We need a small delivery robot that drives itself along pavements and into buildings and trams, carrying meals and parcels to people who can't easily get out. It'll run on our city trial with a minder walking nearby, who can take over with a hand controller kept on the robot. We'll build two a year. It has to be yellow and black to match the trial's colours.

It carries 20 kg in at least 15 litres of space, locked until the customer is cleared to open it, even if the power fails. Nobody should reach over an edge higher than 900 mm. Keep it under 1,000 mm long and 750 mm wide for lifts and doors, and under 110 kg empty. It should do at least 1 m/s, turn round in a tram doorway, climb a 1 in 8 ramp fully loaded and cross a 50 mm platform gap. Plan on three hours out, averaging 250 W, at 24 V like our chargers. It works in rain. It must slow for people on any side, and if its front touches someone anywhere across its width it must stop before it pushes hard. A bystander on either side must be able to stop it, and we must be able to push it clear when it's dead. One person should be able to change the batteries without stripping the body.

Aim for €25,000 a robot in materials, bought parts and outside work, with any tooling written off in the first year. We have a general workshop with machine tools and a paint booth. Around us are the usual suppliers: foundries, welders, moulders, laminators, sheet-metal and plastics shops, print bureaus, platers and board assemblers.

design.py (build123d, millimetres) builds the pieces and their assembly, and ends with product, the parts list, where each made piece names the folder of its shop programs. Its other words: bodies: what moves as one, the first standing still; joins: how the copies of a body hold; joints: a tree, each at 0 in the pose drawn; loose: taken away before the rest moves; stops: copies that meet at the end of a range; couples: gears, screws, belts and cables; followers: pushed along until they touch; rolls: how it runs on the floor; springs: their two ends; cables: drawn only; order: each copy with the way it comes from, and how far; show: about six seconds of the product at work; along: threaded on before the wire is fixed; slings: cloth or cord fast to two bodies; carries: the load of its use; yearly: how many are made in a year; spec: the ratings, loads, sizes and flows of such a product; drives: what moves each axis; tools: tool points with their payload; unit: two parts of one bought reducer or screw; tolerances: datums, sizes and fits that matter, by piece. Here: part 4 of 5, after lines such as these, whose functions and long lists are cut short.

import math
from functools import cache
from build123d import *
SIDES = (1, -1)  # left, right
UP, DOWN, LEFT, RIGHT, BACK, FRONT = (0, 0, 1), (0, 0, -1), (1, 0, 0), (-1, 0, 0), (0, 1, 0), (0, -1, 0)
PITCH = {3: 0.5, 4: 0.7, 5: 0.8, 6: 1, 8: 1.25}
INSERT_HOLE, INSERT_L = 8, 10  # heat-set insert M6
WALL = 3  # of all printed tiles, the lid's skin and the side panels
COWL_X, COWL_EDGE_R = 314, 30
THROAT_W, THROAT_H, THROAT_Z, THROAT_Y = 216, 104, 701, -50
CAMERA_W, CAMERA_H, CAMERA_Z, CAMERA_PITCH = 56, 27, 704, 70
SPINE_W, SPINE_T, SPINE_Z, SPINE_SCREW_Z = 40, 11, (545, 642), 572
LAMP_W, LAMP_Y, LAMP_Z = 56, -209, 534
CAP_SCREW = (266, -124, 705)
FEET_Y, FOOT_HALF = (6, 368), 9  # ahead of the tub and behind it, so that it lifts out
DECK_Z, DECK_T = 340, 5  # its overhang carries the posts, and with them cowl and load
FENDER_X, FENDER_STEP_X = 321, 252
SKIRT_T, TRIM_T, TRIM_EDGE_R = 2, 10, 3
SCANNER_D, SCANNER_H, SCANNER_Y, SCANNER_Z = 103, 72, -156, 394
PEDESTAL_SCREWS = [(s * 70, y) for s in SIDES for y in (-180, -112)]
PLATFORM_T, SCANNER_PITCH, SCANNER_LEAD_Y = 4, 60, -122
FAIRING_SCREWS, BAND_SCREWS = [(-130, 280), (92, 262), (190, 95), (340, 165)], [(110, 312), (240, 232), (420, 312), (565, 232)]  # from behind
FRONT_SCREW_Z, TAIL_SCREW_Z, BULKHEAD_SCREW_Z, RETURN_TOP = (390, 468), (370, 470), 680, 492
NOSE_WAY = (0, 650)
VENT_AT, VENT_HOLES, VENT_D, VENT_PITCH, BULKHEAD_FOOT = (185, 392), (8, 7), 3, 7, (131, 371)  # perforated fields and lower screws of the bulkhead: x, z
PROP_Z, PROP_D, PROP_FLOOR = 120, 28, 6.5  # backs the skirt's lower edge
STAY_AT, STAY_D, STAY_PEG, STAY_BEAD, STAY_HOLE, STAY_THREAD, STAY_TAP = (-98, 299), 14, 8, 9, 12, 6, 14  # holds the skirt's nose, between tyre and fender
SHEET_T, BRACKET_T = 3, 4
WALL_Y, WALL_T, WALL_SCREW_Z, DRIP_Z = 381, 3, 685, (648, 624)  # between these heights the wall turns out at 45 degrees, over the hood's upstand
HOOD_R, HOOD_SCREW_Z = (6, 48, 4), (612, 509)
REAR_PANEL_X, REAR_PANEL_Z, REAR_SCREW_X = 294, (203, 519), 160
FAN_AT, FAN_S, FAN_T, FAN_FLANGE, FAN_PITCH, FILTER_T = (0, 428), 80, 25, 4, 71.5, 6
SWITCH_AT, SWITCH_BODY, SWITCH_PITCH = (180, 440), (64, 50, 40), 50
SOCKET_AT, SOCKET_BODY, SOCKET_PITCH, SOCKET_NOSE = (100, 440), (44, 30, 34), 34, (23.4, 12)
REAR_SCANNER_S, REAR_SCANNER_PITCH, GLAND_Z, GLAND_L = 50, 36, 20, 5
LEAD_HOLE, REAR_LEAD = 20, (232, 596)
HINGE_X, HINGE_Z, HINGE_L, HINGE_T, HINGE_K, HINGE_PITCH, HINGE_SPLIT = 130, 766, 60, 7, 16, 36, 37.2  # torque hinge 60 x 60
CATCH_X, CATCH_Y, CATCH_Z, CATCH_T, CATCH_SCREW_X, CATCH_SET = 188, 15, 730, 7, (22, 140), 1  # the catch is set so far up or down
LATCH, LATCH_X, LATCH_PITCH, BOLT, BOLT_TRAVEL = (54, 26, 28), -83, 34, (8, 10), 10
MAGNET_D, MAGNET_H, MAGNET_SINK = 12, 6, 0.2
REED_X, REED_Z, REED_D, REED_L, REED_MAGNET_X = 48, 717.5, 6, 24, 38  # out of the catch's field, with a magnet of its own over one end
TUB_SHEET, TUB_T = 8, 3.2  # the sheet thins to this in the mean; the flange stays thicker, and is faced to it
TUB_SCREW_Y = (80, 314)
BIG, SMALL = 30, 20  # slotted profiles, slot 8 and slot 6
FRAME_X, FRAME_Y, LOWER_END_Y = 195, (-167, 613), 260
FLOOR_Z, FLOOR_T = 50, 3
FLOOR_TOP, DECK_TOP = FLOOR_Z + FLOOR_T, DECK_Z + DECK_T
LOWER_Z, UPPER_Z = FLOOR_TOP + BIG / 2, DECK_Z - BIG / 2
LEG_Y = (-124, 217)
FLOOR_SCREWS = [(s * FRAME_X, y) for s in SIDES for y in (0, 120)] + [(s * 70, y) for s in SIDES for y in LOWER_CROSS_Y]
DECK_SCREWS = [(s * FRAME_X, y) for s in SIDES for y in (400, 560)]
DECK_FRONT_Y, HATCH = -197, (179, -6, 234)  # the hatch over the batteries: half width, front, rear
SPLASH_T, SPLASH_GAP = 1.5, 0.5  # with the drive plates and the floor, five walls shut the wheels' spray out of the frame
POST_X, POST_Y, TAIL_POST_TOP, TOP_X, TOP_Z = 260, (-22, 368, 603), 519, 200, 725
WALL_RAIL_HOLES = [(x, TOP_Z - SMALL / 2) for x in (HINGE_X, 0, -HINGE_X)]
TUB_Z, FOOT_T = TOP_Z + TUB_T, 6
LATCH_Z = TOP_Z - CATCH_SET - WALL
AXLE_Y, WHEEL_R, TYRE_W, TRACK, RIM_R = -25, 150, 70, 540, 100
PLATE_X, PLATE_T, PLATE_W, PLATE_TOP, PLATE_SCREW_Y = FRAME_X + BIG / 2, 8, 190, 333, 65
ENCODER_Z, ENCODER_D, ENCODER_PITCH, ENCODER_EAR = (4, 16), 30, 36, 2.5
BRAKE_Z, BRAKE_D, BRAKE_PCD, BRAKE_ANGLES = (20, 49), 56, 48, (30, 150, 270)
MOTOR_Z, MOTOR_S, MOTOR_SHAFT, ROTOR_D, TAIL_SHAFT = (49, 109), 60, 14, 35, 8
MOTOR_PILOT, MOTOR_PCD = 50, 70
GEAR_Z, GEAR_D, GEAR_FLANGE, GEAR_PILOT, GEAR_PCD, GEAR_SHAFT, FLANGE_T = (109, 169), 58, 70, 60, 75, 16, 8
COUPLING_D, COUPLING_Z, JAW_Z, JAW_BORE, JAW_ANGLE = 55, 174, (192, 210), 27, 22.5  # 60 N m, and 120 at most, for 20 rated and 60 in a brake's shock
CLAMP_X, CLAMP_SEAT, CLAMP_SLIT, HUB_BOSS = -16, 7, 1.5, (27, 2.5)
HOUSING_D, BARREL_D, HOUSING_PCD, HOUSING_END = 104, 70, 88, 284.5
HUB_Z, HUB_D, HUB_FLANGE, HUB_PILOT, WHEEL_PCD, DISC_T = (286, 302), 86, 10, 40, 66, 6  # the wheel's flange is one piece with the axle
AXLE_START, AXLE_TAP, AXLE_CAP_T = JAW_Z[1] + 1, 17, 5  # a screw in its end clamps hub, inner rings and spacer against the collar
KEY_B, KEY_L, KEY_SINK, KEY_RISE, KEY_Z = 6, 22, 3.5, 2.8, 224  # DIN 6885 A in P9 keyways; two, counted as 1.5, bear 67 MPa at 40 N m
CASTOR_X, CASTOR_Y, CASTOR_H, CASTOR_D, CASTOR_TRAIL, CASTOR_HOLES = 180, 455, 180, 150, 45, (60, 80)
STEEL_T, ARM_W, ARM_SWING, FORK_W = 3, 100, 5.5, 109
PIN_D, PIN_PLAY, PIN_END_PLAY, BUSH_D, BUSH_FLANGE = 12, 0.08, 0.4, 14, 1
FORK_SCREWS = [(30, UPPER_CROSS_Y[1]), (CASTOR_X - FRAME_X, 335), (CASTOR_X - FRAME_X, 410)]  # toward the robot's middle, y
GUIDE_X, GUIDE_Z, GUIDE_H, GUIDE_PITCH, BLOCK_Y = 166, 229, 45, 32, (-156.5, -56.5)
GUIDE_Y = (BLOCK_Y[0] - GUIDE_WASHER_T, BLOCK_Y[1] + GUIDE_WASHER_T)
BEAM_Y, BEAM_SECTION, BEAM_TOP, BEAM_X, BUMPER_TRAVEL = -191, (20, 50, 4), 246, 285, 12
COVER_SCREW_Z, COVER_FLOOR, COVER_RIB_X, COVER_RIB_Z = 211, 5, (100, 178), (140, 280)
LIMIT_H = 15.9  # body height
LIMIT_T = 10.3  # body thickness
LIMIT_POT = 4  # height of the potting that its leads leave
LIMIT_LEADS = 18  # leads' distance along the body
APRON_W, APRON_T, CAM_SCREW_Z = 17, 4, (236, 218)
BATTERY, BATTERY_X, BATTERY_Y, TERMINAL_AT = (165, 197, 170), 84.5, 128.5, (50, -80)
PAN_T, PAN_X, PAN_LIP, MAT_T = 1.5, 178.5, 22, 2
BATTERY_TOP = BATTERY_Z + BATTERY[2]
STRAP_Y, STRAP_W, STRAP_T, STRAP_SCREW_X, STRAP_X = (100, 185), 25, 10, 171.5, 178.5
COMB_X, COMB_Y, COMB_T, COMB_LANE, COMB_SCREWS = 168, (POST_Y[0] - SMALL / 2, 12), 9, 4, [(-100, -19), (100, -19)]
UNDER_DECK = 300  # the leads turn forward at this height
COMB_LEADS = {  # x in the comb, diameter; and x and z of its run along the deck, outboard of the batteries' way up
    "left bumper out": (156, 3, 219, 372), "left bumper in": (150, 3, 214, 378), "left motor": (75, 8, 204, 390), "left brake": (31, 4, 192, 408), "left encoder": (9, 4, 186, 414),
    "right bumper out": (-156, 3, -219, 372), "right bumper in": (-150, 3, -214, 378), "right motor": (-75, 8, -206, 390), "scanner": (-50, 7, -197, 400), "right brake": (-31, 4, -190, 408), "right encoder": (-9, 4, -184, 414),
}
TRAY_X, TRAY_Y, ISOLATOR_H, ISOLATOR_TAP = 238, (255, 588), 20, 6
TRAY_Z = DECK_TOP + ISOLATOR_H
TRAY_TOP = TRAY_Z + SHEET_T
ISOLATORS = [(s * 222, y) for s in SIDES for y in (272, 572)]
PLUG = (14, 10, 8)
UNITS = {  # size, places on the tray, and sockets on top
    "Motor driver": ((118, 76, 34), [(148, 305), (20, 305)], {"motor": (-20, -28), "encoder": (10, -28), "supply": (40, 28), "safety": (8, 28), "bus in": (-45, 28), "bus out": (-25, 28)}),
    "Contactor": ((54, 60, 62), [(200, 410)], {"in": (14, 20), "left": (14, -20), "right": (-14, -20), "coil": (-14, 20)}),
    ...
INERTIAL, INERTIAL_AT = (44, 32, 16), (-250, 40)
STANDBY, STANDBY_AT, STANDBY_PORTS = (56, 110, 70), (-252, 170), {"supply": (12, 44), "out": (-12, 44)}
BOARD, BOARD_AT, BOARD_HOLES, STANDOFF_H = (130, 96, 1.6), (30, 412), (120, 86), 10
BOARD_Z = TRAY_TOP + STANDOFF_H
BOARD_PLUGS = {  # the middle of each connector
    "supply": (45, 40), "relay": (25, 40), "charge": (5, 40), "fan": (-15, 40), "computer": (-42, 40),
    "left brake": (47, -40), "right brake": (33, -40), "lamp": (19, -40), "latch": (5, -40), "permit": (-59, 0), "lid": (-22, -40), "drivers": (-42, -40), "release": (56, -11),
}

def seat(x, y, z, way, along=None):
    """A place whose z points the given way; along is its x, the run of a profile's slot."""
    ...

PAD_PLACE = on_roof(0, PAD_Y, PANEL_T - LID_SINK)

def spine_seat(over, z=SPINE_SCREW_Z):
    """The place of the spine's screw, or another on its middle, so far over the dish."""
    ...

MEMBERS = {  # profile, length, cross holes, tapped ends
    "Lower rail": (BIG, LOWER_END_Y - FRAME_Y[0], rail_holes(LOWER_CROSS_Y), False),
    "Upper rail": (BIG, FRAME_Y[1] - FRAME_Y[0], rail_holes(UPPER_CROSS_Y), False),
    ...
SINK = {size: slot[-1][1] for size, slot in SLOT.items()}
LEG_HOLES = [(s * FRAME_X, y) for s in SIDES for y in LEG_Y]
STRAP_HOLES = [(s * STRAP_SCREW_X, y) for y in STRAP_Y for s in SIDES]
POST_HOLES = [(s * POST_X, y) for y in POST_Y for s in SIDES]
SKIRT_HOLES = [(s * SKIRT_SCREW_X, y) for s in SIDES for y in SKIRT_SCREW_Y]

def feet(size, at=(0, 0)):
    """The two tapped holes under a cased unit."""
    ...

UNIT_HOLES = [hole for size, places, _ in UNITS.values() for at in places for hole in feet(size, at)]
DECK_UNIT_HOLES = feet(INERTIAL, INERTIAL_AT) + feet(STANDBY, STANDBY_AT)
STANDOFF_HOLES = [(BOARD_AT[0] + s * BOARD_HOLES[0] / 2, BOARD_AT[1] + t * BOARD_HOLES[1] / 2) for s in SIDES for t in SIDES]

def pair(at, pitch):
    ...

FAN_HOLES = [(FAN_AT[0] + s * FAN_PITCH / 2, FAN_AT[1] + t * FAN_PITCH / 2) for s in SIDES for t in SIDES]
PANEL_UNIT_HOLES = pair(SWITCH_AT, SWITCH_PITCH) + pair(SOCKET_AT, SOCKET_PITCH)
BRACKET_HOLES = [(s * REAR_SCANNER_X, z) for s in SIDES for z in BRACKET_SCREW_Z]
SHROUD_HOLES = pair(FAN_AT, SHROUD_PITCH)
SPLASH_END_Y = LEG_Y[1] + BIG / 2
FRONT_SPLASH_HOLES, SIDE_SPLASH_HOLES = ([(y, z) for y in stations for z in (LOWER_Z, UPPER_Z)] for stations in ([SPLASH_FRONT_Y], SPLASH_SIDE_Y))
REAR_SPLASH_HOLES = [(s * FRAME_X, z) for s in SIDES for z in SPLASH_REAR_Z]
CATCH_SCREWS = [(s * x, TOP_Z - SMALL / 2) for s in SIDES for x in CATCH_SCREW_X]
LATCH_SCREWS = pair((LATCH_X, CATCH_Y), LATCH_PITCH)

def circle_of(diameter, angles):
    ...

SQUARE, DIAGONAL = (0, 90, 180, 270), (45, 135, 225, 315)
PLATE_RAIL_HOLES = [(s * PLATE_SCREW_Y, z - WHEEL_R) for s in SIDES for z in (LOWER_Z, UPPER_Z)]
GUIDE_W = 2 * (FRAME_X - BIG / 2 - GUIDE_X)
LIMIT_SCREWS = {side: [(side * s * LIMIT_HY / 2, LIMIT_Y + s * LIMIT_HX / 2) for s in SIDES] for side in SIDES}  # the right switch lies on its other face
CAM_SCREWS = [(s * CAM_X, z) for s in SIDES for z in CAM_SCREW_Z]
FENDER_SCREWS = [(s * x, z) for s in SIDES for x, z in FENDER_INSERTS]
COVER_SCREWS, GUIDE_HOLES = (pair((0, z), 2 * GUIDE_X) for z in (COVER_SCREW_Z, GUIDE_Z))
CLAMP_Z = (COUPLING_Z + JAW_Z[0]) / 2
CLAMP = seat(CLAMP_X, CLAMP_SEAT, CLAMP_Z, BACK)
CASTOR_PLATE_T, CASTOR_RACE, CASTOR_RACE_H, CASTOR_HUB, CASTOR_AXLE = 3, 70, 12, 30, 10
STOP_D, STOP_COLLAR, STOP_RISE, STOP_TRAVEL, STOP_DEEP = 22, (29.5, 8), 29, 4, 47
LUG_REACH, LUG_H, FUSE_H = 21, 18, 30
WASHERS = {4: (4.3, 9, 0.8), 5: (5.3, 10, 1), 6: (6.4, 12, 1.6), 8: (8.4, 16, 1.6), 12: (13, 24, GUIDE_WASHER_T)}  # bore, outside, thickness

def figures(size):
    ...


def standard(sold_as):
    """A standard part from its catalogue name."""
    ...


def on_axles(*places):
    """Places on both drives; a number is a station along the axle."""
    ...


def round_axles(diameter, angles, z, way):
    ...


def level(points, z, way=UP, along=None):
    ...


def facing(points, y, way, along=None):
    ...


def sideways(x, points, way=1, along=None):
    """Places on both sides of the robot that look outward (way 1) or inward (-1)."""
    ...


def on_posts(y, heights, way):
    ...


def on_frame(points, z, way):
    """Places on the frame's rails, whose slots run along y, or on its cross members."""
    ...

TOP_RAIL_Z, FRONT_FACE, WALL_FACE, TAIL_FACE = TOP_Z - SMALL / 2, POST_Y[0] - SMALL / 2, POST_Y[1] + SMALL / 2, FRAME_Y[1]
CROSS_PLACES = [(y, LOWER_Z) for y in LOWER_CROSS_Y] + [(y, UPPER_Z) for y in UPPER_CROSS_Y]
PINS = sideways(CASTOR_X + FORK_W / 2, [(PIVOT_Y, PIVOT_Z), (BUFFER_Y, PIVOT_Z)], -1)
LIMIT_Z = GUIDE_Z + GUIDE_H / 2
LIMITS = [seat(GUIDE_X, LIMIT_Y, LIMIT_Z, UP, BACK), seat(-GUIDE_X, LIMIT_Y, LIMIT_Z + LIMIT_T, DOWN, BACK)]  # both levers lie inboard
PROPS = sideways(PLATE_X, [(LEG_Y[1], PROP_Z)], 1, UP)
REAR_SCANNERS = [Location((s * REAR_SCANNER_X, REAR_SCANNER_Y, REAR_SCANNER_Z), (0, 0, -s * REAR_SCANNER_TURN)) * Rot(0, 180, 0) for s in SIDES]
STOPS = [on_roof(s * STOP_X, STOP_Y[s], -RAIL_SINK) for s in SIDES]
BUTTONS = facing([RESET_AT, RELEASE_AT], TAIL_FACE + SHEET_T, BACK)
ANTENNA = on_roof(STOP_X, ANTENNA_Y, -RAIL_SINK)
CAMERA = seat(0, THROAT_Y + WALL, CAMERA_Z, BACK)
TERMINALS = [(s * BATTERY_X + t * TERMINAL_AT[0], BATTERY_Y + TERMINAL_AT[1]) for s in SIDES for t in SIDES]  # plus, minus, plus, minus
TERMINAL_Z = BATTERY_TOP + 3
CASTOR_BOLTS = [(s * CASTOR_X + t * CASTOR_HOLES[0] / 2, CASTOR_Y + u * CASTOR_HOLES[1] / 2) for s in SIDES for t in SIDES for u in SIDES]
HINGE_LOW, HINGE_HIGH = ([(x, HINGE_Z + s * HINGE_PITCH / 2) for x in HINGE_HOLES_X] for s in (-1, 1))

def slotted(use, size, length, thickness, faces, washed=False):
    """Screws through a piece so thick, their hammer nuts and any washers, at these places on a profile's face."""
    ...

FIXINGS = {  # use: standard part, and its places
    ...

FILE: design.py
    "upper frame": ("ISO7380 M8x40", sideways(PLATE_X - SINK[BIG], CROSS_PLACES[2:])),
    "upright feet": ("ISO7380 M8x50", level(LEG_HOLES, FLOOR_Z, DOWN)),
    "upright heads": ("ISO7380 M8x50", level(LEG_HOLES, DECK_TOP)),
    **slotted("floor", BIG, 10, FLOOR_T, on_frame(FLOOR_SCREWS, FLOOR_TOP, DOWN)),
    **slotted("deck", BIG, 12, DECK_T, on_frame(DECK_SCREWS, DECK_Z, UP)),
    "post feet": ("ISO7380 M5x16", level(POST_HOLES, DECK_Z, DOWN)),
    "post heads": ("ISO7380 M5x30", level(POST_HOLES[:4], TOP_Z - SINK[SMALL])),
    "top frame": ("ISO7380 M5x30", facing(pair((0, TOP_RAIL_Z), 2 * TOP_X), FRONT_FACE + SINK[SMALL], FRONT) + facing(pair((0, TOP_RAIL_Z), 2 * TOP_X), WALL_FACE - SINK[SMALL], BACK)),
    "housing": ("ISO4762 M8x20", round_axles(HOUSING_PCD, DIAGONAL, PLATE_X + PLATE_T, UP)),
    "gearhead": ("ISO4762 M6x20", round_axles(GEAR_PCD, SQUARE, GEAR_Z[1] - FLANGE_T, DOWN)),
    "motor": ("ISO4762 M5x16", round_axles(MOTOR_PCD, DIAGONAL, MOTOR_Z[1] - FLANGE_T, DOWN)),
    "brake": ("ISO4762 M3x40", round_axles(BRAKE_PCD, BRAKE_ANGLES, ENCODER_Z[1], DOWN)),
    "encoder": ("ISO4762 M3x6", round_axles(ENCODER_PITCH, (0, 180), ENCODER_Z[1] - ENCODER_EAR, DOWN)),
    **slotted("drive", BIG, 16, PLATE_T, on_axles(*level(PLATE_RAIL_HOLES, PLATE_X))),
    "axle": ("ISO4762 M8x20", on_axles(seat(0, 0, JAW_Z[1] - AXLE_CAP_T, DOWN))),
    "coupling": ("ISO4762 M8x20", on_axles(CLAMP)),
    "wheel": ("ISO4762 M8x16", round_axles(WHEEL_PCD, DIAGONAL, HUB_Z[0] + HUB_FLANGE + DISC_T, UP)),
    **slotted("castor bracket", BIG, 10, STEEL_T, on_frame([(s * (CASTOR_X - x), y) for s in SIDES for x, y in FORK_SCREWS], DECK_Z - BIG, DOWN)),
    "castor": ("ISO7380 M8x20", level(CASTOR_BOLTS, CASTOR_H + STEEL_T)),
    "castor locks": ("ISO10511 M8", level(CASTOR_BOLTS, CASTOR_H - CASTOR_PLATE_T, DOWN)),
    "pivot clips": ("DIN6799 9", [pin * Pos(0, 0, FORK_W + PIN_END_PLAY) for pin in PINS]),
    **slotted("guide", BIG, 35, GUIDE_W, sideways(FRAME_X - BIG / 2, [(LEG_Y[0], GUIDE_Z + s * GUIDE_PITCH / 2) for s in SIDES], -1, UP)),
    "spring washers": ("ISO7089 M12", facing(GUIDE_HOLES, GUIDE_Y[0], BACK)),
    "clip washers": ("ISO7089 M12", facing(GUIDE_HOLES, BLOCK_Y[1], BACK)),
    "guide clips": ("DIN6799 9", facing(GUIDE_HOLES, GUIDE_Y[1], BACK)),
    "guide pin": ("ISO7380 M8x16", facing(GUIDE_HOLES, BEAM_Y - WASHERS[8][2], FRONT)),
    "guide pin washers": ("ISO7089 M8", facing(GUIDE_HOLES, BEAM_Y, FRONT)),
    "limit": ("ISO4762 M3x16", level([(s * GUIDE_X + x, y) for s in SIDES for x, y in LIMIT_SCREWS[s]], LIMIT_Z + LIMIT_T)),
    "cam": ("ISO7380 M4x10", facing(CAM_SCREWS, BEAM_Y - APRON_T - WASHERS[4][2], FRONT)),
    "cam washers": ("ISO7089 M4", facing(CAM_SCREWS, BEAM_Y - APRON_T, FRONT)),
    "cover": ("ISO7380 M5x12", facing(COVER_SCREWS, BEAM_Y - COVER_FLOOR, FRONT)),
    "cover clinch": ("CLINCH M5", facing(COVER_SCREWS, BEAM_Y + BEAM_SECTION[2], BACK)),
    "fender inserts": ("INSERT M6x10", facing(FENDER_SCREWS, BEAM_Y, BACK)),
    "beam": ("ISO7380 M6x12", facing(FENDER_SCREWS, BEAM_Y + BEAM_SECTION[2], BACK)),
    **slotted("side splash", BIG, 8, SPLASH_T, sideways(PLATE_X, FRONT_SPLASH_HOLES + SIDE_SPLASH_HOLES)),
    **slotted("rear splash", BIG, 8, SPLASH_T, facing(REAR_SPLASH_HOLES, SPLASH_END_Y, BACK, UP)),
    **slotted("prop", BIG, 16, SPLASH_T + PROP_FLOOR, PROPS, True),
    "stay": ("STUD M6x12", sideways(FENDER_X + SKIRT_T, [STAY_AT], -1)),
    "trim": ("TAPPING 3.5x9.5", sideways(FENDER_X, FAIRING_SCREWS + BAND_SCREWS, -1)),
    "skirt": ("ISO7380 M5x10", level(SKIRT_HOLES, DECK_Z - SKIRT_T, DOWN)),
    "skirt clinch": ("CLINCH M5", level(SKIRT_HOLES, DECK_TOP)),
    "strap": ("ROD M6x205", level(STRAP_HOLES, BATTERY_TOP + MAT_T + STRAP_T + 10)),
    "strap locks": ("ISO10511 M6", level(STRAP_HOLES, BATTERY_TOP + MAT_T + STRAP_T)),
    "strap clinch": ("CLINCH M6", level(STRAP_HOLES, FLOOR_Z, DOWN)),
    "terminal": ("ISO4762 M6x10", level(TERMINALS, TERMINAL_Z + 2)),
    "comb": ("ISO7380 M5x16", level(COMB_SCREWS, DECK_TOP + COMB_T)),
    "comb clinch": ("CLINCH M5", level(COMB_SCREWS, DECK_Z, DOWN)),
    "scanner": ("ISO7380 M5x10", level(pair((0, SCANNER_Y), SCANNER_PITCH), SCANNER_Z - PLATFORM_T, DOWN)),
    "pedestal": ("ISO7380 M5x60", level(PEDESTAL_SCREWS, SCANNER_Z)),
    "pedestal clinch": ("CLINCH M5", level(PEDESTAL_SCREWS, DECK_Z, DOWN)),
    "deck units": ("ISO7380 M4x10", level(DECK_UNIT_HOLES, DECK_Z, DOWN)),
    "isolator": ("ISO7380 M6x10", level(ISOLATORS, DECK_Z, DOWN)),
    "tray": ("ISO7380 M6x8", level(ISOLATORS, TRAY_TOP)),
    "units": ("ISO7380 M4x8", level(UNIT_HOLES, TRAY_Z, DOWN)),
    "standoffs": ("standoff M3x10", level(STANDOFF_HOLES, TRAY_TOP)),
    "standoff feet": ("ISO4762 M3x6", level(STANDOFF_HOLES, TRAY_Z, DOWN)),
    "board": ("ISO4762 M3x6", level(STANDOFF_HOLES, BOARD_Z + BOARD[2])),
    "panel units": ("ISO7380 M4x8", facing(PANEL_UNIT_HOLES, TAIL_FACE + SHEET_T, BACK)),
    "fan": ("ISO7380 M4x20", facing(FAN_HOLES, TAIL_FACE + SHEET_T + FILTER_T, BACK)),
    "fan guard": ("ISO7380 M4x16", facing(FAN_HOLES, TAIL_FACE - FAN_T - FILTER_T, FRONT)),
    "fan locks": ("ISO10511 M4", facing(FAN_HOLES, TAIL_FACE - FAN_FLANGE, FRONT) + facing(FAN_HOLES, TAIL_FACE - FAN_T + FAN_FLANGE, BACK)),
    "rear scanner": ("ISO7380 M4x10", [place * seat(x, 0, -BRACKET_T, DOWN) for place in REAR_SCANNERS for x, _ in pair((0, 0), REAR_SCANNER_PITCH)]),
    "bracket": ("ISO7380 M5x10", facing(BRACKET_HOLES, TAIL_FACE + SHEET_T, BACK)),
    "bracket clinch": ("CLINCH M5", facing(BRACKET_HOLES, TAIL_FACE - BRACKET_T, FRONT)),
    "shroud": ("ISO7380 M5x10", facing(SHROUD_HOLES, TAIL_FACE + SHEET_T + WALL, BACK)),
    "shroud clinch": ("CLINCH M5", facing(SHROUD_HOLES, TAIL_FACE, FRONT)),
    **slotted("rear panel", BIG, 10, SHEET_T, facing(pair((0, UPPER_Z), 2 * REAR_SCREW_X), TAIL_FACE, BACK)),
    **slotted("bulkhead", SMALL, 8, WALL, on_posts(FRONT_FACE, [BULKHEAD_SCREW_Z], FRONT)),
    "bulkhead foot": ("TAPPING 3.5x9.5", facing(pair((0, BULKHEAD_FOOT[1]), 2 * BULKHEAD_FOOT[0]), FRONT_FACE - WALL, FRONT)),
    **slotted("panel front", SMALL, 12, 2 * WALL, on_posts(FRONT_FACE, FRONT_SCREW_Z, FRONT), True),
    **slotted("panel tail", SMALL, 12, SHEET_T + WALL, on_posts(TAIL_FACE, TAIL_SCREW_Z, BACK), True),
    **slotted("rear wall", SMALL, 8, WALL_T, on_posts(WALL_FACE, [WALL_SCREW_Z], BACK) + facing(WALL_RAIL_HOLES, WALL_FACE, BACK)),
    **slotted("hood head", SMALL, 8, WALL, on_posts(WALL_FACE, HOOD_SCREW_Z[:1], BACK), True),
    **slotted("hood foot", SMALL, 12, SHEET_T + WALL, on_posts(TAIL_FACE, HOOD_SCREW_Z[1:], BACK), True),
    **slotted("catch", SMALL, 12, CATCH_T, facing(CATCH_SCREWS, FRONT_FACE + SMALL, BACK)),
    "latch": ("ISO7380 M4x16", level(LATCH_SCREWS, CATCH_Z)),
    **slotted("cowl", SMALL, 12, FOOT_T, [seat(s * TOP_X, y, TOP_Z, UP, along) for s in SIDES for y, along in zip(FEET_Y, (BACK, LEFT))], True),
    **slotted("tub", SMALL, 8, TUB_T, level([(s * TOP_X, y) for s in SIDES for y in TUB_SCREW_Y], TOP_Z, UP, BACK)),
    "cheek": ("ISO7380 M5x16", sideways(COWL_X, [(POST_Y[0], TOP_RAIL_Z)])),
    "cap": ("TAPPING 3.5x19", facing(pair((0, CAP_SCREW[2]), 2 * CAP_SCREW[0]), CAP_SCREW[1], FRONT)),
    "spine": ("TAPPING 3.5x19", [spine_seat(SPINE_T - 3)]),
    "camera": ("TAPPING 3.5x9.5", [CAMERA * Pos(x, 0, 2) for x, _ in pair((0, 0), CAMERA_PITCH)]),
    "antenna": ("ISO4035 M10x1", [ANTENNA * seat(0, 0, -WALL, DOWN)]),
    "hinge": ("ISO10642 M6x16", facing(HINGE_LOW, WALL_Y + HINGE_T, BACK)),
    "hinge clinch": ("CLINCH M6", facing(HINGE_LOW, WALL_FACE, FRONT)),
    "lid": ("ISO10642 M6x16", facing(HINGE_HIGH, WALL_Y + HINGE_T, BACK)),
    "lid inserts": ("INSERT M6x10", facing(HINGE_HIGH, WALL_Y, BACK)),
}
KINDS = {"ISO7380": "Button screw", "ISO4762": "Cap screw", "ISO10642": "Countersunk screw", "TAPPING": "Tapping screw", "ISO10511": "Lock nut", "ISO4035": "Thin nut", "ISO7089": "Washer",
         "CLINCH": "Clinch nut", "INSERT": "Insert", "DIN6799": "E-clip", "slot_nut": "Hammer nut", "standoff": "Standoff", "ROD": "Tie rod", "STUD": "Clinch stud"}


def fitted(sold_as):
    return [place * standard(sold_as) for part, places in FIXINGS.values() if part == sold_as for place in places]


def title(sold_as):
    kind, size = sold_as.split()
    return f"{KINDS[kind]} {size}"


def named(use, side=0):
    """The copies that serve one use, with their places: all, or those of one side."""
    sold_as, places = FIXINGS[use]
    earlier = list(FIXINGS.values())[: list(FIXINGS).index(use)]
    first = 1 + sum(len(others) for part, others in earlier if part == sold_as)
    return {f"{title(sold_as)}-{first + i}": place for i, place in enumerate(places) if side * place.position.X >= 0}


def copies(side, *pieces, each=1):
    """The left (1) or right (-1) copies of pieces of which each side has so many."""
    return [f"{piece}-{i + 1 + each * (side < 0)}" for piece in pieces for i in range(each)]


def both(*pieces, each=1):
    return copies(1, *pieces, each=each) + copies(-1, *pieces, each=each)


def one(*pieces):
    return copies(1, *pieces)


HAND = {1: "Left", -1: "Right"}


# ---------------------------------------------------------------- order of assembly
def put(names, way=UP, travel=100, **more):
    return {"put": list(names), "from": list(way), "travel": travel, **more}


def each_put(names, way=UP, travel=100):
    return [put([name], way, travel) for name in names]


def group(name, first, *steps):
    return {"group": name, "steps": [{"put": list(first)}, *steps]}


def normal(place):
    return tuple(round(v, 4) + 0 for v in Plane(place).z_dir)


def fit(use, side=0):
    """The steps that put in the fixings of one use, each along its own axis."""
    fixings, travel = named(use, side), figures(FIXINGS[use][0].split()[1])[-1] + 20
    washers = fit(f"{use} washers", side) if f"{use} washers" in FIXINGS else []
    return washers + [put([name for name, place in fixings.items() if normal(place) == way], way, round(travel)) for way in dict.fromkeys(map(normal, fixings.values()))]


def hammer(*uses):
    """Hammer nuts drop into their slots and turn a quarter."""
    return [put([name], normal(place), 20, turn={"at": list(place.position), "axis": list(normal(place)), "angle": 90}) for use in uses for name, place in named(f"{use} nuts").items()]


def clips(use, side=0):
    return [put([name], tuple(Plane(place).y_dir), 20) for name, place in named(use, side).items()]


def drive_steps(s):
    out, into, side = (s, 0, 0), (-s, 0, 0), HAND[s].lower()
    floating, fixed = zip(*(copies(s, ring, each=2) for ring in ("Bearing inner ring", "Bearing outer ring")))
    inner_clip, outer_clip = copies(s, "Bore circlip", each=2)
    return [
        group(f"{side} gearhead", copies(s, "Gearhead case", "Gearhead sun", "Gearhead output"), put(copies(s, "Gear coupling hub"), out), *fit("coupling", s)),
        group(f"{side} drive", copies(s, "Bearing housing"), put(copies(s, "Drive plate"), out, 130), *fit("housing", s), put(copies(s, "Stay grommet"), out),
              put([inner_clip], out), put(fixed, out), put([outer_clip], out), put(copies(s, "Shaft seal"), out), put(copies(s, "Axle"), out),
              put(copies(s, "Bearing spacer"), into), put(floating, into),
              *[{"put": [key], "path": [[0, s * t * KEY_B, 0], [-s * 100, 0, 0]]} for key, t in zip(copies(s, "Parallel key", each=2), SIDES)],
              *each_put(copies(s, "Axle coupling hub", "Axle cap"), into), *fit("axle", s), put(copies(s, "Coupling spider"), into),
              put([f"@{side} gearhead"], into), *fit("gearhead", s), put(copies(s, "Motor stator", "Motor rotor"), into), *fit("motor", s),
              put(copies(s, "Brake body", "Brake disc"), into), put(copies(s, "Encoder plate"), into), *fit("brake", s), put(copies(s, "Encoder body", "Encoder disc"), into), *fit("encoder", s)),
        put([f"@{side} drive"], out, 330), *fit("drive", s),
    ]


def castor_steps(s):
    side, (low_seat, high_seat), (outer_bush, inner_bush) = HAND[s].lower(), copies(s, "Spring seat", each=2), copies(s, "Pivot bush", each=2)
    return [
        group(f"{side} bracket", copies(s, "Castor bracket"), put([high_seat], DOWN)),
        put([f"@{side} bracket"], DOWN, 300), *fit("castor bracket", s),
        group(f"{side} arm", copies(s, "Castor arm"), put([outer_bush], (s, 0, 0)), put([inner_bush], (-s, 0, 0)), put([low_seat]), put(copies(s, "Castor plate", "Castor fork", "Castor wheel"), DOWN),
              *[put([nut], (math.copysign(1, place.position.X - s * CASTOR_X), 0, 0), 40) for nut, place in named("castor locks", s).items()], *fit("castor", s),
              put(copies(s, "Castor spring")), put(copies(s, "Buffer sleeve"), (s, 0, 0), 150)),
        put([f"@{side} arm"], DOWN, 300), put(copies(s, "Pivot pin", each=2), (s, 0, 0), 200),
    ]


def guide_steps(s):
    side, (front_bush, rear_bush) = HAND[s].lower(), copies(s, "Guide bush", each=2)
    return [group(f"{side} guide", copies(s, "Guide block"), put([front_bush], FRONT), put([rear_bush], BACK), put(copies(s, "Limit switch", "Limit lever")), *fit("limit", s),
                  *each_put([*named("spring washers", s), *copies(s, "Guide pin")], FRONT, 150), *fit("clip washers", s), *clips("guide clips", s)),
            put([f"@{side} guide"], FRONT, 150), *fit("guide", s)]


def splash_steps():
    return [*[put(copies(s, "Front splash wall", "Side splash wall"), (s, 0, 0), 150) for s in SIDES], *fit("side splash"),
            {"put": one("Rear splash wall"), "path": [[0, 35, 0], [0, 0, -35], [0, 450, 0]]}, *fit("rear splash")]


def bumper_steps():
    """The beam is screwed to the pins as they stand in their bushes, which puts them in line. Then the cams are set against their switches, and the cover goes on last."""
    return [
        *[group(f"{HAND[s].lower()} fender", one(f"{HAND[s]} fender"), *fit("fender inserts", s)) for s in SIDES],
        group("bumper", one("Bumper beam"), *fit("cover clinch"), *each_put(["@left fender", "@right fender"], FRONT, 200), *fit("beam")),
        put(both("Bumper spring"), FRONT), put(["@bumper"], FRONT, 250), *fit("guide pin"), put(both("Bumper cam"), FRONT), *fit("cam"), put(one("Bumper cover"), FRONT), *fit("cover"),
    ]


def skirt_steps(s):
    out, hand = (s, 0, 0), HAND[s]
    return [
        put(copies(s, "Wheel rim", "Tyre"), out, 150), *fit("wheel", s), put(copies(s, "Skirt prop"), out, 150), *fit("prop", s),
        group(f"{hand.lower()} skirt", one(f"{hand} skirt"), put(named("stay", s), out, 30), *each_put(one(f"{hand} fairing", f"{hand} band"), out), *fit("trim", s), put(copies(s, "Skirt stay"), (-s, 0, 0))),
        put([f"@{hand.lower()} skirt"], out, 150), *fit("skirt", s),
    ]


def side_steps(s):
    hand = HAND[s]
    return [group(f"{hand.lower()} side", one(f"{hand} side panel"), put(copies(s, "Flank panel"), (s, 0, 0))), put([f"@{hand.lower()} side"], (s, 0, 0), 120)]


def tile_steps(s):
    """Cheek and flank are bonded bare, and their seam is filled and sanded before they are painted as one."""
    hand = HAND[s]
    return [group(f"{hand.lower()} tiles", one(f"{hand} cheek"), put(one(f"{hand} flank"), BACK)), put([f"@{hand.lower()} tiles"], (s, 0, 0), 300),
            *each_put(one(f"{hand} front rail", f"{hand} rear rail", f"{hand} cap"), UP, 150)]


def stop_steps(s):
    way = normal(STOPS[s < 0])
    return [put(copies(s, "Stop body", "Stop head"), way, 60), *each_put(copies(s, "Stop nut", "Stop contacts"), tuple(-v for v in way), 40)]


def for_sides(steps):
    return [step for s in SIDES for step in steps(s)]


PAD_PARTS = one("Gamepad back", "Gamepad face", "Direction pad") + both("Thumb stick") + both("Pad button", each=2)
UNIT_COPIES = [f"{name}-{i + 1}" for name, (_, places, _) in UNITS.items() for i in range(len(places))]
ORDER = [
    {"put": one("Lower rail")}, put(both("Cross member"), RIGHT), put(["Lower rail-2"], RIGHT), *fit("lower frame"), *hammer("floor"),
    group("floor", one("Floor plate"), *fit("strap clinch")), put(["@floor"], DOWN), *fit("floor"), put(both("Frame upright", each=2)), *fit("upright feet"),
    group("upper frame", one("Upper rail"), put([f"Cross member-{i}" for i in (3, 4, 5)], RIGHT), put(["Upper rail-2"], RIGHT), *fit("upper frame")), put(["@upper frame"]),
    *hammer("deck", "drive", "castor bracket", "guide", "side splash", "rear splash", "prop", "rear panel"),
    group("deck", one("Deck plate"), *fit("pedestal clinch"), *fit("comb clinch"), *fit("skirt clinch"), put([f"Deck grommet-{i}" for i in (1, 2, 3)]),
          put(both("Post", each=2) + both("Tail post") + both("Isolator", each=2) + one("Inertial unit", "Standby battery", "Cable comb")), *fit("post feet"), *fit("isolator"), *fit("deck units"), *fit("comb")),
    put(["@deck"]), *fit("upright heads"), *fit("deck"),
    *for_sides(guide_steps), *for_sides(drive_steps), *splash_steps(), *for_sides(castor_steps), *clips("pivot clips"),
    *bumper_steps(), *for_sides(skirt_steps),
    *each_put(one("Battery pan", "Battery mat"), UP, 700),
    group("tray", one("Electronics tray"), put(UNIT_COPIES), *fit("units"), *fit("standoffs"), *fit("standoff feet"), put(one("Control board")), *fit("board")),
    put(["@tray"], UP, 400), *fit("tray"),
    group("top frame", one("Top front rail"), put(both("Top side rail"), BACK), put(one("Top rear rail"), BACK), *fit("top frame")), put(["@top frame"]), *fit("post heads"),
    *hammer("bulkhead", "panel front", "panel tail", "rear wall", "hood head", "hood foot", "catch", "cowl", "tub"),
    group("catch", one("Catch block"), put(one("Magnet")), put(one("Lid switch"), LEFT, 150), put(one("Latch body", "Latch bolt"), DOWN), *fit("latch")), put(["@catch"]), put(named("catch"), BACK, 80),
    *[group(f"{HAND[s].lower()} scanner", copies(s, "Scanner bracket"), *fit("bracket clinch", s), put(copies(s, "Rear scanner"), DOWN), *fit("rear scanner", s)) for s in SIDES],
    group("rear panel", one("Rear panel"), *fit("shroud clinch"), put(one("Main switch", "Charge socket", "Fan"), FRONT), *fit("panel units"),
          put(one("Reset button", "Release switch", "Fan filter"), BACK), put([*both("Button nut"), "Fan filter-2"], FRONT), put(both("Button contacts"), FRONT),
          *[put([nut], (math.copysign(1, place.position.X), 0, 0), 20) for nut, place in named("fan locks").items()], *fit("fan"), *fit("fan guard"),
          put(one("Fan shroud", "Socket cap"), BACK), *fit("shroud"), *each_put(["@left scanner", "@right scanner"], FRONT), *fit("bracket")),
    put(["@rear panel"], BACK), *fit("rear panel"), {"put": one("Bulkhead"), "path": [[0, -30, 0], [0, 0, 400]]}, *fit("bulkhead"), *fit("bulkhead foot"),
    group("scanner", one("Scanner platform"), put(one("Scanner base", "Scanner window", "Scanner cap")), *fit("scanner")), put(one("Pedestal")), put(["@scanner"]), *fit("pedestal"),
    group("rear wall", one("Rear wall"), *fit("hinge clinch"), put(both("Hinge fixed leaf", "Hinge moving leaf"), BACK), *fit("hinge")), put(["@rear wall"], BACK, 300), *fit("rear wall"),
    *for_sides(side_steps), *fit("panel front"), *fit("panel tail"), {"put": one("Rear hood"), "path": [[0, 8, 0], [0, 0, -14], [0, 300, 0]]}, *fit("hood head"), *fit("hood foot"),

    group("cowl", one("Bowl"), *for_sides(tile_steps), *fit("cap"), put(one("Spine"), normal(spine_seat(0))), *fit("spine"), put(one("Status lamp"), FRONT), put(one("Camera", "Camera lens"), BACK), *fit("camera"),
          *for_sides(stop_steps), put(one("Antenna"), normal(ANTENNA)), *fit("antenna"), put(one("Lid seal"))),
    put(["@cowl"], UP, 400), *fit("cowl"), *fit("cheek"),
    # The batteries, by their handles, and the tub go in through the roof's opening, and are changed that way, with the lid's cords unhooked and its hinges holding it up.
    *[put(copies(s, "Battery", "Battery handle"), UP, 950) for s in SIDES], put(both("Strap pad"), UP, 780), put(both("Battery strap"), UP, 780), *fit("strap"), *fit("strap locks"),
    put(one("Main fuse") + [f"Battery lug-{i}" for i in (1, 2, 3)], UP, 780), *fit("terminal"), put(both("Terminal cap", each=2), UP, 780),
    put(one("Cargo tub"), UP, 480), *fit("tub"),
    group("lid", one("Lid frame"), *fit("lid inserts"), put(["Magnet-2", "Magnet-3"], DOWN),
          *each_put(one("Lid skin", "Left roof panel", "Right roof panel", "Left roof strip", "Right roof strip", "Cradle")), put(one("Hinge seal"), DOWN)),
    put(["@lid"], aside={"Latch bolt-1": [-BOLT_TRAVEL, 0, 0]}), *fit("lid"),
    *[{"put": one(f"{hand} lid cord"), "in_place": "tied"} for hand in HAND.values()], put(PAD_PARTS, normal(PAD_PLACE)),
]


# ---------------------------------------------------------------- wiring
def cable(d, colour, *corners):
    """A lead on the frame, through its corners, with bends of three and a half diameters' radius."""
    points = [Vector(*corner) for corner in corners]
    ways = [(b - a).normalized() for a, b in zip(points, points[1:])]
    through = [(points[0], ways[0])]
    for point, a, b in zip(points[1:], ways, ways[1:]):
        leg = 3.5 * d * math.tan(math.radians(a.get_angle(b)) / 2)
        through += [(point - a * leg, a), (point + b * leg, b)]
    through.append((points[-1], ways[-1]))
    return {"d": d, "finish": f"{colour} rubber", "through": [["frame", [round(v, 1) for v in point], [round(v, 3) for v in way]] for point, way in through]}


def socket(name, port, copy=0):
    if name == "Control board":
        return (BOARD_AT[0] + BOARD_PLUGS[port][0], BOARD_AT[1] + BOARD_PLUGS[port][1], BOARD_Z + BOARD[2])
    size, places, ports = UNITS[name]
    return (places[copy][0] + ports[port][0], places[copy][1] + ports[port][1], TRAY_TOP + size[2] - 1 + PLUG[2])


def rise(start, z):
    return [start, (start[0], start[1], z)]


def arch(start, z, *between):
    """Up from a socket to a lane, along it, and down to the last place."""
    return [start, *[(point[0], point[1], z) for point in (start, *between)], between[-1]]


def panel_socket(at, size, x):
    return (at[0] + x, TAIL_FACE - size[2] / 2 - 5, at[1] + size[1] / 2 + PLUG[2])


def to_comb(lead, start, lane, *between):
    """From the tray, forward beside the hatch, in along the comb and down through it."""
    x, _, run_x, run_z = COMB_LEADS[lead]
    return [*arch(start, lane, *between, (run_x, HATCH[2] + 10, lane))[:-1], (run_x, BATTERY_Y, run_z), (run_x, COMB_LANE, run_z), (x, COMB_LANE, run_z), (x, COMB_LANE, UNDER_DECK)]


def to_drive(lead, colour, start, lane, top, *between):
    """It ends at a plug that stands so far over the axle."""
    x, d, *_ = COMB_LEADS[lead]
    return cable(d, colour, *to_comb(lead, start, lane, *between), (x, AXLE_Y, UNDER_DECK - 50), (x, AXLE_Y, WHEEL_R + top + PLUG[2]))


def to_limit(side, way, lane, *between):
    lead, (x, y, z) = f"{HAND[side].lower()} bumper {way}", socket("Safety relay", f"{HAND[side].lower()} bumper")
    end = tuple((LIMITS[side < 0] * Pos((1 if way == "out" else -1) * LIMIT_LEADS / 2, -(LIMIT_H + LIMIT_POT) / 2, (1 + side) * LIMIT_T / 2)).position)
    return cable(COMB_LEADS[lead][1], "orange", *to_comb(lead, (x + (3 if way == "out" else -3), y, z), lane, *between), *rise(end, UNDER_DECK)[::-1])


def to_nose(start, lane, x, end, *between):
    """From the tray, forward beside the batteries' way up, and in ahead of it."""
    return arch(start, lane, *between, (x, HATCH[2] + 10), (x, end[1]), end)


def to_rear_scanner(side, d, colour, start, lane, shift, *between):
    """Down through the deck, forward beside the bracket, and round into the gland."""
    x, y = side * REAR_LEAD[0] + shift, REAR_LEAD[1]
    end, out = (tuple((REAR_SCANNERS[side < 0] * Pos(-shift, -REAR_SCANNER_S / 2 - ahead, GLAND_Z)).position) for ahead in (GLAND_L, GLAND_L + 28))
    return cable(d, colour, *arch(start, lane, *between, (x, y, UNDER_DECK)), (*out[:2], UNDER_DECK - 50), out, end)


def terminal(place, x, y):
    """A screw terminal on a contact block, or a point in line with it."""
    return tuple((place * Pos(x, y, 7 - STOP_DEEP)).position)


def to_stop(side, lane, *between):
    end, out = (terminal(STOPS[side < 0], 0, side * y) for y in (9.85, 40))
    return cable(5, "orange", *arch(socket("Safety relay", f"{HAND[side].lower()} stop"), lane, *between, out), end)


def wiring():
    driver, board, fuses, relay, computer, network, converter, interface = (
        lambda *port, name=name: socket(name, *port) for name in ("Motor driver", "Control board", "Fuse block", "Safety relay", "Computer", "Network switch", "Converter", "Scanner interface"))
    plus, low, high, minus = ((x, y + LUG_REACH, TERMINAL_Z + h) for (x, y), h in zip(TERMINALS, (FUSE_H, LUG_H, LUG_H, LUG_H)))
    switch_load, switch_charge, switch_battery = (panel_socket(SWITCH_AT, SWITCH_BODY, x) for x in (-20, 0, 20))
    standby = {port: (STANDBY_AT[0] + x, STANDBY_AT[1] + y, DECK_TOP + STANDBY[2] - 1 + PLUG[2]) for port, (x, y) in STANDBY_PORTS.items()}
    reset, key_in, key_out, key_stop = (terminal(BUTTONS[n], x, -9.85) for n, x in ((0, 0), (1, -12), (1, 12), (1, 0)))
    latch, pull = ((LATCH_X + s * LATCH_PITCH / 2, CATCH_Y, LATCH_Z - LATCH[2] - PLUG[2]) for s in SIDES)
    motor_top, brake_top, encoder_top = MOTOR_S / 2 - 2, BRAKE_D / 2 - 1, ENCODER_D / 2 - 2.5
    antenna = [tuple((ANTENNA * Pos(0, 0, z)).position) for z in (-14, -110)]
    lamp, camera = (0, LAMP_Y + 6, LAMP_Z - 2), (-15, THROAT_Y + WALL + 5, CAMERA_Z - CAMERA_H / 2)
    fan = (FAN_AT[0], TAIL_FACE - FAN_T / 2, FAN_AT[1] + FAN_S / 2 - 0.3)
    return [
        cable(6, "red", *arch(low, 290, high)),
        cable(6, "red", *arch(plus, 496, (240, 330), (240, 520), switch_battery)),
        cable(6, "red", *arch(switch_load, 496, fuses("plus"))),
        cable(6, "black", *arch(minus, 460, (-60, 240), (100, 345), fuses("minus"))),
        cable(9, "black", *arch(fuses("drives"), 470, socket("Contactor", "in"))),
        cable(7, "black", *arch(socket("Contactor", "left"), 462, driver("supply", 0))),
        cable(7, "black", *arch(socket("Contactor", "right"), 472, (150, 352), driver("supply", 1))),
        cable(5, "black", *arch(fuses("converter"), 430, converter("in"))),
        cable(4, "black", *arch(fuses("relay"), 470, relay("supply"))),
        cable(5, "black", *arch(fuses("board"), 430, (135, 476), (100, 476), board("supply"))),
        cable(6, "black", *arch(panel_socket(SOCKET_AT, SOCKET_BODY, 10), 486, fuses("charge in"))),
        cable(5, "red", *arch(fuses("charge out"), 494, switch_charge)),
        cable(3, "grey", *arch(panel_socket(SOCKET_AT, SOCKET_BODY, -10), 474, board("charge"))),
        cable(4, "black", *arch(fuses("standby"), 438, (-200, 260), standby["supply"])),
        cable(5, "black", *arch(converter("computer"), 450, computer("supply"))),
        cable(4, "black", *arch(converter("switch"), 434, network("supply"))),
        cable(4, "black", *arch(converter("wireless"), 444, socket("Wireless module", "supply"))),
        cable(4, "black", *arch(converter("front"), 422, interface("supply"))),
        to_drive("left motor", "black", driver("motor", 0), 438, motor_top),
        to_drive("right motor", "black", driver("motor", 1), 438, motor_top, (-50, 244)),
        to_drive("left encoder", "grey", driver("encoder", 0), 424, encoder_top),
        to_drive("right encoder", "grey", driver("encoder", 1), 424, encoder_top, (10, 244)),
        to_drive("left brake", "black", board("left brake"), 428, brake_top),
        to_drive("right brake", "black", board("right brake"), 424, brake_top),
        cable(4, "grey", *arch(computer("bus"), 446, board("computer"))),
        cable(4, "grey", *arch(board("drivers"), 424, driver("bus in", 1))),
        cable(4, "grey", *arch(driver("bus out", 1), 424, (40, 316), driver("bus in", 0))),
        cable(5, "blue", *arch(computer("network"), 450, network("computer"))),
        cable(5, "blue", *arch(network("wireless"), 420, socket("Wireless module", "network"))),
        cable(5, "blue", *arch(network("front"), 420, interface("network"))),
        cable(COMB_LEADS["scanner"][1], "black", *to_comb("scanner", interface("scanner"), 426), (0, SCANNER_LEAD_Y, UNDER_DECK), (0, SCANNER_LEAD_Y, SCANNER_Z - PLUG[2])),
        to_rear_scanner(1, 5, "blue", network("left"), 484, 3, (235, 555)),
        to_rear_scanner(1, 4, "black", converter("left"), 422, -3, (229, 565)),
        to_rear_scanner(-1, 5, "blue", network("right"), 434, -3),
        to_rear_scanner(-1, 4, "black", converter("right"), 428, 3, (10, 538), (-229, 550)),
        cable(4, "grey", *to_nose(computer("camera"), 446, -180, (camera[0], 8, NOSE_WAY[1])), *rise(camera, NOSE_WAY[1])[::-1]),
        cable(4, "grey", *arch(computer("inertial"), 446, (-228, 250), (-228, 100), (*INERTIAL_AT, DECK_TOP + INERTIAL[2] - 1 + PLUG[2]))),
        cable(3, "black", *to_nose(board("lamp"), 418, 182, (20, 0, NOSE_WAY[1] - 12)), (20, -55, NOSE_WAY[1] - 12), (0, -100, 560), (0, -175, lamp[2]), lamp),
        cable(3, "black", *to_nose(board("lid"), 476, 178, (REED_X + 30, CATCH_Y, REED_Z)), (REED_X + REED_L / 2, CATCH_Y, REED_Z)),
        cable(3, "black", *to_nose(board("latch"), 412, 174, latch)),
        cable(3, "red", *arch(pull, 655, (-235, CATCH_Y), (-235, POST_Y[1], 560)), (SMALL / 2 - POST_X, POST_Y[1], 560)),  # the latch's pull wire, reached under the hood
        cable(3, "black", *arch(board("fan"), 492, fan)),
        cable(5, "orange", *arch(relay("coil"), 474, socket("Contactor", "coil"))),
        cable(4, "orange", *arch(relay("brakes"), 470, board("relay"))),
        cable(4, "orange", *arch(relay("permit"), 466, board("permit"))),
        cable(4, "orange", *arch(relay("left driver"), 478, driver("safety", 0))),
        cable(4, "orange", *arch(relay("right driver"), 472, (120, 355), driver("safety", 1))),
        to_stop(1, 474, (250, 320)),
        to_stop(-1, 486),
        to_limit(1, "out", 466), to_limit(1, "in", 466),
        to_limit(-1, "out", 470), to_limit(-1, "in", 466),
        cable(3, "orange", *arch(relay("reset"), 478, reset)),
        cable(3, "orange", *arch(relay("release"), 478, (-160, 545), key_stop)),
        cable(4, "orange", *arch(standby["out"], 480, (-240, 400), key_in)),
        cable(4, "orange", *arch(board("release"), 494, (-120, 555), key_out)),
        cable(4, "black", *rise(socket("Wireless module", "antenna"), 440), (*antenna[1][:2], 440), *antenna[::-1]),
    ]


# ---------------------------------------------------------------- pieces
YELLOW, BLACK = "#ffd400 paint", "#1a1a1a paint"
PROFILE, SHEET, PLATE = "aluminium 6063-T6", "aluminium 5052-H32", "aluminium 6061-T6"


def handed(*names):
    return [f"{hand} {name}" for name in names for hand in HAND.values()]


MADE = [  # material, finish, pieces
    ("PA12", YELLOW, handed("cheek", "flank")),
    ("PA12", BLACK, [*handed("cap", "front rail", "rear rail", "fender"), "Bowl", "Spine", "Lid frame", "Cradle", "Bumper cover", "Pedestal", "Catch block", "Skirt prop", "Cable comb", "Bumper cam", "Fan shroud"]),
    ("ABS", YELLOW, ["Lid skin", "Flank panel", *handed("fairing")]),
    ("ABS", "#1a1a1a plastic", [*handed("roof panel", "roof strip", "band", "side panel"), "Bulkhead", "Rear hood", "Cargo tub"]),
    (PROFILE, "aluminium", [*MEMBERS, "Bumper beam"]),
    (SHEET, BLACK, [*handed("skirt"), "Deck plate", "Scanner platform", "Rear wall", "Rear panel", "Scanner bracket"]),
    (SHEET, "aluminium", ["Floor plate", "Electronics tray", "Battery pan", "Front splash wall", "Side splash wall", "Rear splash wall"]),
    (PLATE, "aluminium", ["Drive plate", "Bearing housing", "Encoder plate", "Guide block", "Battery strap"]),
    (PLATE, "black aluminium", ["Skirt stay"]),
    ("mild steel S235", BLACK, ["Castor arm", "Castor bracket"]),
    ("alloy steel 42CrMo4", "zinc steel", ["Axle"]),
    ("stainless steel 303", "stainless steel", ["Pivot pin", "Bearing spacer", "Axle cap"]),
    ("steel C45", "chrome", ["Guide pin"]),
    ("acetal (POM)", "white plastic", ["Spring seat"]),
    ("spring steel", "spring steel", ["Castor spring", "Bumper spring"]),
    ("rubber EPDM", "black rubber", ["Battery mat", "Strap pad"]),
    ("FR4", "green plastic", ["Control board"]),
]


def bought(sold_as, material, finish, grams, *threads, **more):
    return {"bought": sold_as, "material": material, "finish": finish, "grams": grams, **({"threads": list(threads)} if threads else {}), **more}


def thread(d, points, z0, z1, pitch=None, male=False):
    return [{"male": male, "d": d, "pitch": pitch or PITCH[d], "from": [x, y, z0], "to": [x, y, z1]} for x, y in points]


def cased(sold_as, size, grams, finish="#303030 plastic"):
    return bought(sold_as, "aluminium", finish, grams, *thread(4, feet(size), 0, 8))


CENTRE = [(0, 0)]
MOTOR, GEARHEAD = "brushless motor 24 V 200 W 3000 rpm, 60 frame, with tail shaft", "planetary gearbox 40:1, two stages, 60 frame, 40 N m"
BRAKE, ENCODER = "spring-applied brake 1 N m, 24 V 9 W, bore 8, 56 x 29, with dust ring", "incremental encoder 5 V, 500 pulses"
WHEEL, CASTOR = "wheel 300 x 70, foam-filled tyre on an aluminium rim", "twin-wheel swivel castor, top plate 100 x 85, two 150 x 24 rubber wheels, 88 across, 120 kg"
HINGE, STOP = "torque hinge 60 x 60, left, 4 N m, for M6", "emergency stop button 22 mm, 30 mm head, twist release"
LIMIT, LIDAR = "sealed lever microswitch V3, IP67, with potted leads, roller lever 25 mm, 5 A 250 V", "16-beam laser scanner 103 x 72, 12 V 8 W"
PAD, COLOUR_CAMERA = "wireless gamepad with its cell", "USB colour camera 5 V 2 W, field 130 x 100 degrees"
LOCK, LITHIUM_BATTERY = "solenoid latch 24 V 8 W, sprung bolt, stroke 10, with a pull wire for hand release", "lithium iron phosphate battery 12.8 V 40 Ah, 60 A, for two in series, 197 x 165 x 170, with carrying handle"
BOUGHT = {
    "Motor stator": bought(MOTOR, "steel", "black paint", 750, *thread(3, circle_of(BRAKE_PCD, BRAKE_ANGLES), MOTOR_Z[0], MOTOR_Z[0] + 10)),
    "Motor rotor": bought(MOTOR, "steel", "steel", 350),
    "Gearhead case": bought(GEARHEAD, "steel", "steel", 700, *thread(5, circle_of(MOTOR_PCD, DIAGONAL), GEAR_Z[0], GEAR_Z[0] + 12)),
    "Gearhead sun": bought(GEARHEAD, "steel", "steel", 60),
    "Gearhead output": bought(GEARHEAD, "steel", "steel", 260),
    "Brake body": bought(BRAKE, "steel", "zinc steel", 350),
    "Brake disc": bought(BRAKE, "steel", "dark grey paint", 30),
    "Encoder body": bought(ENCODER, "PC", "black plastic", 12),
    "Encoder disc": bought(ENCODER, "aluminium", "aluminium", 2),
    "Gear coupling hub": bought("jaw coupling clamp hub 55, bore 16 with keyway, grips 80 N m", "steel", "steel", 340,
                                {"male": False, "d": 8, "pitch": PITCH[8], "from": [CLAMP_X, -CLAMP_SLIT / 2, CLAMP_Z], "to": [CLAMP_X, -18, CLAMP_Z]}),
    "Axle coupling hub": bought("jaw coupling hub 55, bore 20 with two keyways", "steel", "steel", 410),
    "Coupling spider": bought("jaw coupling spider 55, 98 Shore A, 60 N m", "TPU", "red rubber", 22),
    "Bearing inner ring": {"bought": "BEARING 6204"},
    "Bearing outer ring": {"bought": "BEARING 6204"},
    "Bore circlip": bought("bore circlip DIN 472 47 x 1.75, groove 49.5 x 1.85", "spring steel", "blackened spring steel", 6.5, flexible=True),
    "Shaft seal": bought("rotary shaft seal 30 x 47 x 7, type A, nbr", "rubber NBR", "black rubber", 13),
    "Parallel key": bought("parallel key DIN6885 A 6 x 6 x 22, steel C45", "steel C45", "steel", 5.9),
    "Wheel rim": bought(WHEEL, "aluminium", "dark grey paint", 830),
    "Tyre": bought(WHEEL, "rubber", "black rubber", 1700),
    "Castor plate": bought(CASTOR, "steel", "zinc steel", 330),
    "Castor fork": bought(CASTOR, "steel", "zinc steel", 530),
    "Castor wheel": bought(CASTOR, "rubber", "dark grey rubber", 750),
    "Pivot bush": bought("flanged plain bush 12 x 14 x 9", "acetal (POM)", "grey plastic", 0.8),
    "Guide bush": bought("linear ball bush 12 x 21 x 30, sealed, 410 N", "bearing steel 100Cr6", "steel", 32),
    "Buffer sleeve": bought("polyurethane spring tube 12 x 20, 90 Shore A, 102 long", "TPU", "#c87820 rubber", 24),
    "Deck grommet": bought("grommet for a 20 hole in 5 sheet, bore 14", "rubber EPDM", "black rubber", 2.2),
    "Stay grommet": bought("grommet for a 12 hole in 8 sheet, bore 8", "rubber EPDM", "black rubber", 1.4),
    "Isolator": bought("rubber buffer mount 20 x 20 M6, two tapped holes", "rubber NR", "black rubber", 17, *thread(6, CENTRE, 0, ISOLATOR_TAP), *thread(6, CENTRE, ISOLATOR_H, ISOLATOR_H - ISOLATOR_TAP)),
    "Hinge fixed leaf": bought(HINGE, "zinc", "black paint", 125),
    "Hinge moving leaf": bought(HINGE, "zinc", "black paint", 83),
    **dict.fromkeys(handed("lid cord"), bought("braided polyester cord 3 mm, 1.8 kN", "polyester cord", "black fabric", 4)),
    **{name: bought("self-adhesive EPDM foam tape 9 x 6, half-open cells, 2 kPa", "foam", "black rubber", grams) for name, grams in (("Lid seal", 8), ("Hinge seal", 3))},
    "Latch body": bought(LOCK, "steel", "zinc steel", 135, *thread(4, pair((0, 0), LATCH_PITCH), 0, -8)),
    "Latch bolt": bought(LOCK, "steel", "steel", 16),
    "Magnet": {"bought": f"MAGNET {MAGNET_D}x{MAGNET_H}"},
    "Scanner base": bought(LIDAR, "aluminium", "aluminium", 400, *thread(5, pair((0, 0), SCANNER_PITCH), 0, 9)),
    "Scanner window": bought(LIDAR, "PC", "#10181c plastic", 330),
    "Scanner cap": bought(LIDAR, "aluminium", "aluminium", 100),
    "Rear scanner": bought("laser scanner 50 x 50 x 70, 270 degrees, IP65, 12 V 4 W", "PC", "#1a1a1a plastic", 130, *thread(4, pair((0, 0), REAR_SCANNER_PITCH), 0, 8)),
    "Camera": bought(COLOUR_CAMERA, "ABS", "#e6e6e6 plastic", 45),
    "Camera lens": bought(COLOUR_CAMERA, "glass", "#101010 plastic", 2),
    "Status lamp": bought("green LED lamp bar 24 V 1 W", "PC", "#35b060 plastic", 3),
    "Stop body": bought(STOP, "PA6", "#1a1a1a plastic", 12, *thread(STOP_D, CENTRE, 0, -13, 1.5, True)),
    "Stop head": bought(STOP, "PA6", "#e0143c plastic", 13),
    **dict.fromkeys(("Stop nut", "Button nut"), bought("ring nut M22 x 1.5", "PA6", "black plastic", 2, *thread(STOP_D, CENTRE, -WALL, -WALL - 6, 1.5))),
    "Stop contacts": bought("contact block 2 NC, 24 V 3 A, with its locking ring", "PA6", "dark grey plastic", 26, *thread(STOP_D, CENTRE, -9.5, -13, 1.5)),
    "Button contacts": bought("contact block 1 NO and 1 NC, 24 V 3 A, with its locking ring", "PA6", "dark grey plastic", 26, *thread(STOP_D, CENTRE, -9.5, -13, 1.5)),
    "Reset button": bought("push button 22 mm, flush, IP66", "PA6", "#2060c0 plastic", 16, *thread(STOP_D, CENTRE, 0, -13, 1.5, True)),
    "Release switch": bought("key switch 22 mm, two positions, spring return, IP66", "zinc", "chrome", 55, *thread(STOP_D, CENTRE, 0, -13, 1.5, True)),
    "Antenna": bought("rod antenna 2.4 and 5 GHz on a bulkhead socket", "ABS", "#1a1a1a plastic", 35, *thread(10, CENTRE, 0, -14, 1, True)),
    "Limit switch": bought(LIMIT, "PBT-GF30", "black plastic", 7.5),
    "Limit lever": bought(LIMIT, "stainless steel 304", "stainless steel", 0.84),
    "Lid switch": bought("reed switch 6 x 24, 24 V 0.5 A", "ABS", "white plastic", 2),
    "Gamepad back": bought(PAD, "ABS", "#202020 plastic", 130),
    "Gamepad face": bought(PAD, "ABS", "#ececec plastic", 60),
    "Thumb stick": bought(PAD, "ABS", "#2a2a2a plastic", 2),
    "Direction pad": bought(PAD, "ABS", "#2a2a2a plastic", 2),
    "Pad button": bought(PAD, "ABS", "#e8602c plastic", 0.3),
    "Battery": bought(LITHIUM_BATTERY, "ABS", "dark grey plastic", 5000, *thread(6, pair((0, TERMINAL_AT[1]), 2 * TERMINAL_AT[0]), BATTERY[2] + 3, BATTERY[2] - 8)),
    "Battery handle": bought(LITHIUM_BATTERY, "PP", "black plastic", 10),
    "Standby battery": cased("standby battery 24 V 0.8 Ah, sealed lead, with its charger and a 2 A fuse", STANDBY, 800),
    "Battery lug": bought("flag terminal M6 for 10 mm2, insulated", "copper", "red plastic", 9),
    "Main fuse": bought("battery terminal fuse 60 A 58 V in its holder", "copper", "red plastic", 45),
    "Terminal cap": bought("insulating cap for an M6 terminal screw", "rubber EPDM", "black rubber", 1.3),
    "Motor driver": cased("brushless servo driver 24 V, 15 A rated, 30 A peak, RS-485, with safe torque off and limit inputs", UNITS["Motor driver"][0], 280),
    "Contactor": cased("contactor 24 V 50 A, coil 3 W, with mirror contact and precharge resistor", UNITS["Contactor"][0], 330),
    "Safety relay": cased("configurable safety relay 24 V 3 W, two channels, monitored reset and feedback, instant and delayed outputs of 2 A", UNITS["Safety relay"][0], 170, "#e8c000 plastic"),
    "Fuse block": cased("blade fuse block 32 V with minus bar: 40, 10, 3, 2 and 2 A, and a separate way of 10 A", UNITS["Fuse block"][0], 160),
    "Converter": cased("DC converter 24 V to 12 V 10 A", UNITS["Converter"][0], 270, "aluminium"),
    "Computer": cased("fanless computer 12 V 45 W with Bluetooth and RS-485", UNITS["Computer"][0], 1100, "aluminium"),
    "Network switch": cased("Ethernet switch 12 V 4 W, 5 ports", UNITS["Network switch"][0], 250),
    "Wireless module": cased("wireless LAN bridge 12 V 5 W", UNITS["Wireless module"][0], 140),
    "Scanner interface": cased("interface box of the 16-beam scanner, 12 V 3 A and Ethernet", UNITS["Scanner interface"][0], 120),
    "Inertial unit": cased("USB inertial unit 5 V 0.5 W", INERTIAL, 30, "orange paint"),
    "Main switch": bought("battery main switch 48 V 100 A, IP67", "PA6", "#c0281e plastic", 150, *thread(4, pair((0, 0), SWITCH_PITCH), 0, -8)),
    "Charge socket": bought("charging socket XLR 3 poles, 24 V 10 A, IP65 when capped", "zinc", "black plastic", 45, *thread(4, pair((0, 0), SOCKET_PITCH), 0, -8)),
    "Socket cap": bought("tethered sealing cap for an XLR socket", "rubber EPDM", "black rubber", 3),
    "Fan": bought("axial fan 80 x 80 x 25, 24 V 2.4 W, 64 m3/h, IP55", "PBT-GF30", "black plastic", 74),
    "Fan filter": bought("fan guard 80 with filter mat", "ABS", "black plastic", 20),
    **{title(sold_as): {"bought": sold_as, "finish": "stainless steel"} for sold_as, _ in FIXINGS.values()},
    "Hammer nut M6": bought("hammer nut with spring for profile 30, slot 8, M6, steel", "mild steel", "zinc steel", 3.2, *thread(6, CENTRE, 1.6, -4.2)),
    "Hammer nut M5": bought("hammer nut with spring for profile 20, slot 6, M5, steel", "mild steel", "zinc steel", 1, *thread(5, CENTRE, 1.3, -3.1)),
    "Insert M6x10": bought("heat-set insert M6, 10 long, knurled 8.7 for a hole of 8", "brass", "brass", 2.3, *thread(6, CENTRE, 0, -INSERT_L)),
    "Standoff M3x10": bought("brass spacer M3 x 10, hexagonal, tapped through", "brass", "brass", 1.8, *thread(3, CENTRE, 0, STANDOFF_H)),
}


# ---------------------------------------------------------------- motion
def hinge(name, on, at, axis=LEFT, **more):
    return {"name": name, "type": "hinge", "on": on, "moves": name, "at": list(at), "axis": list(axis), **more}
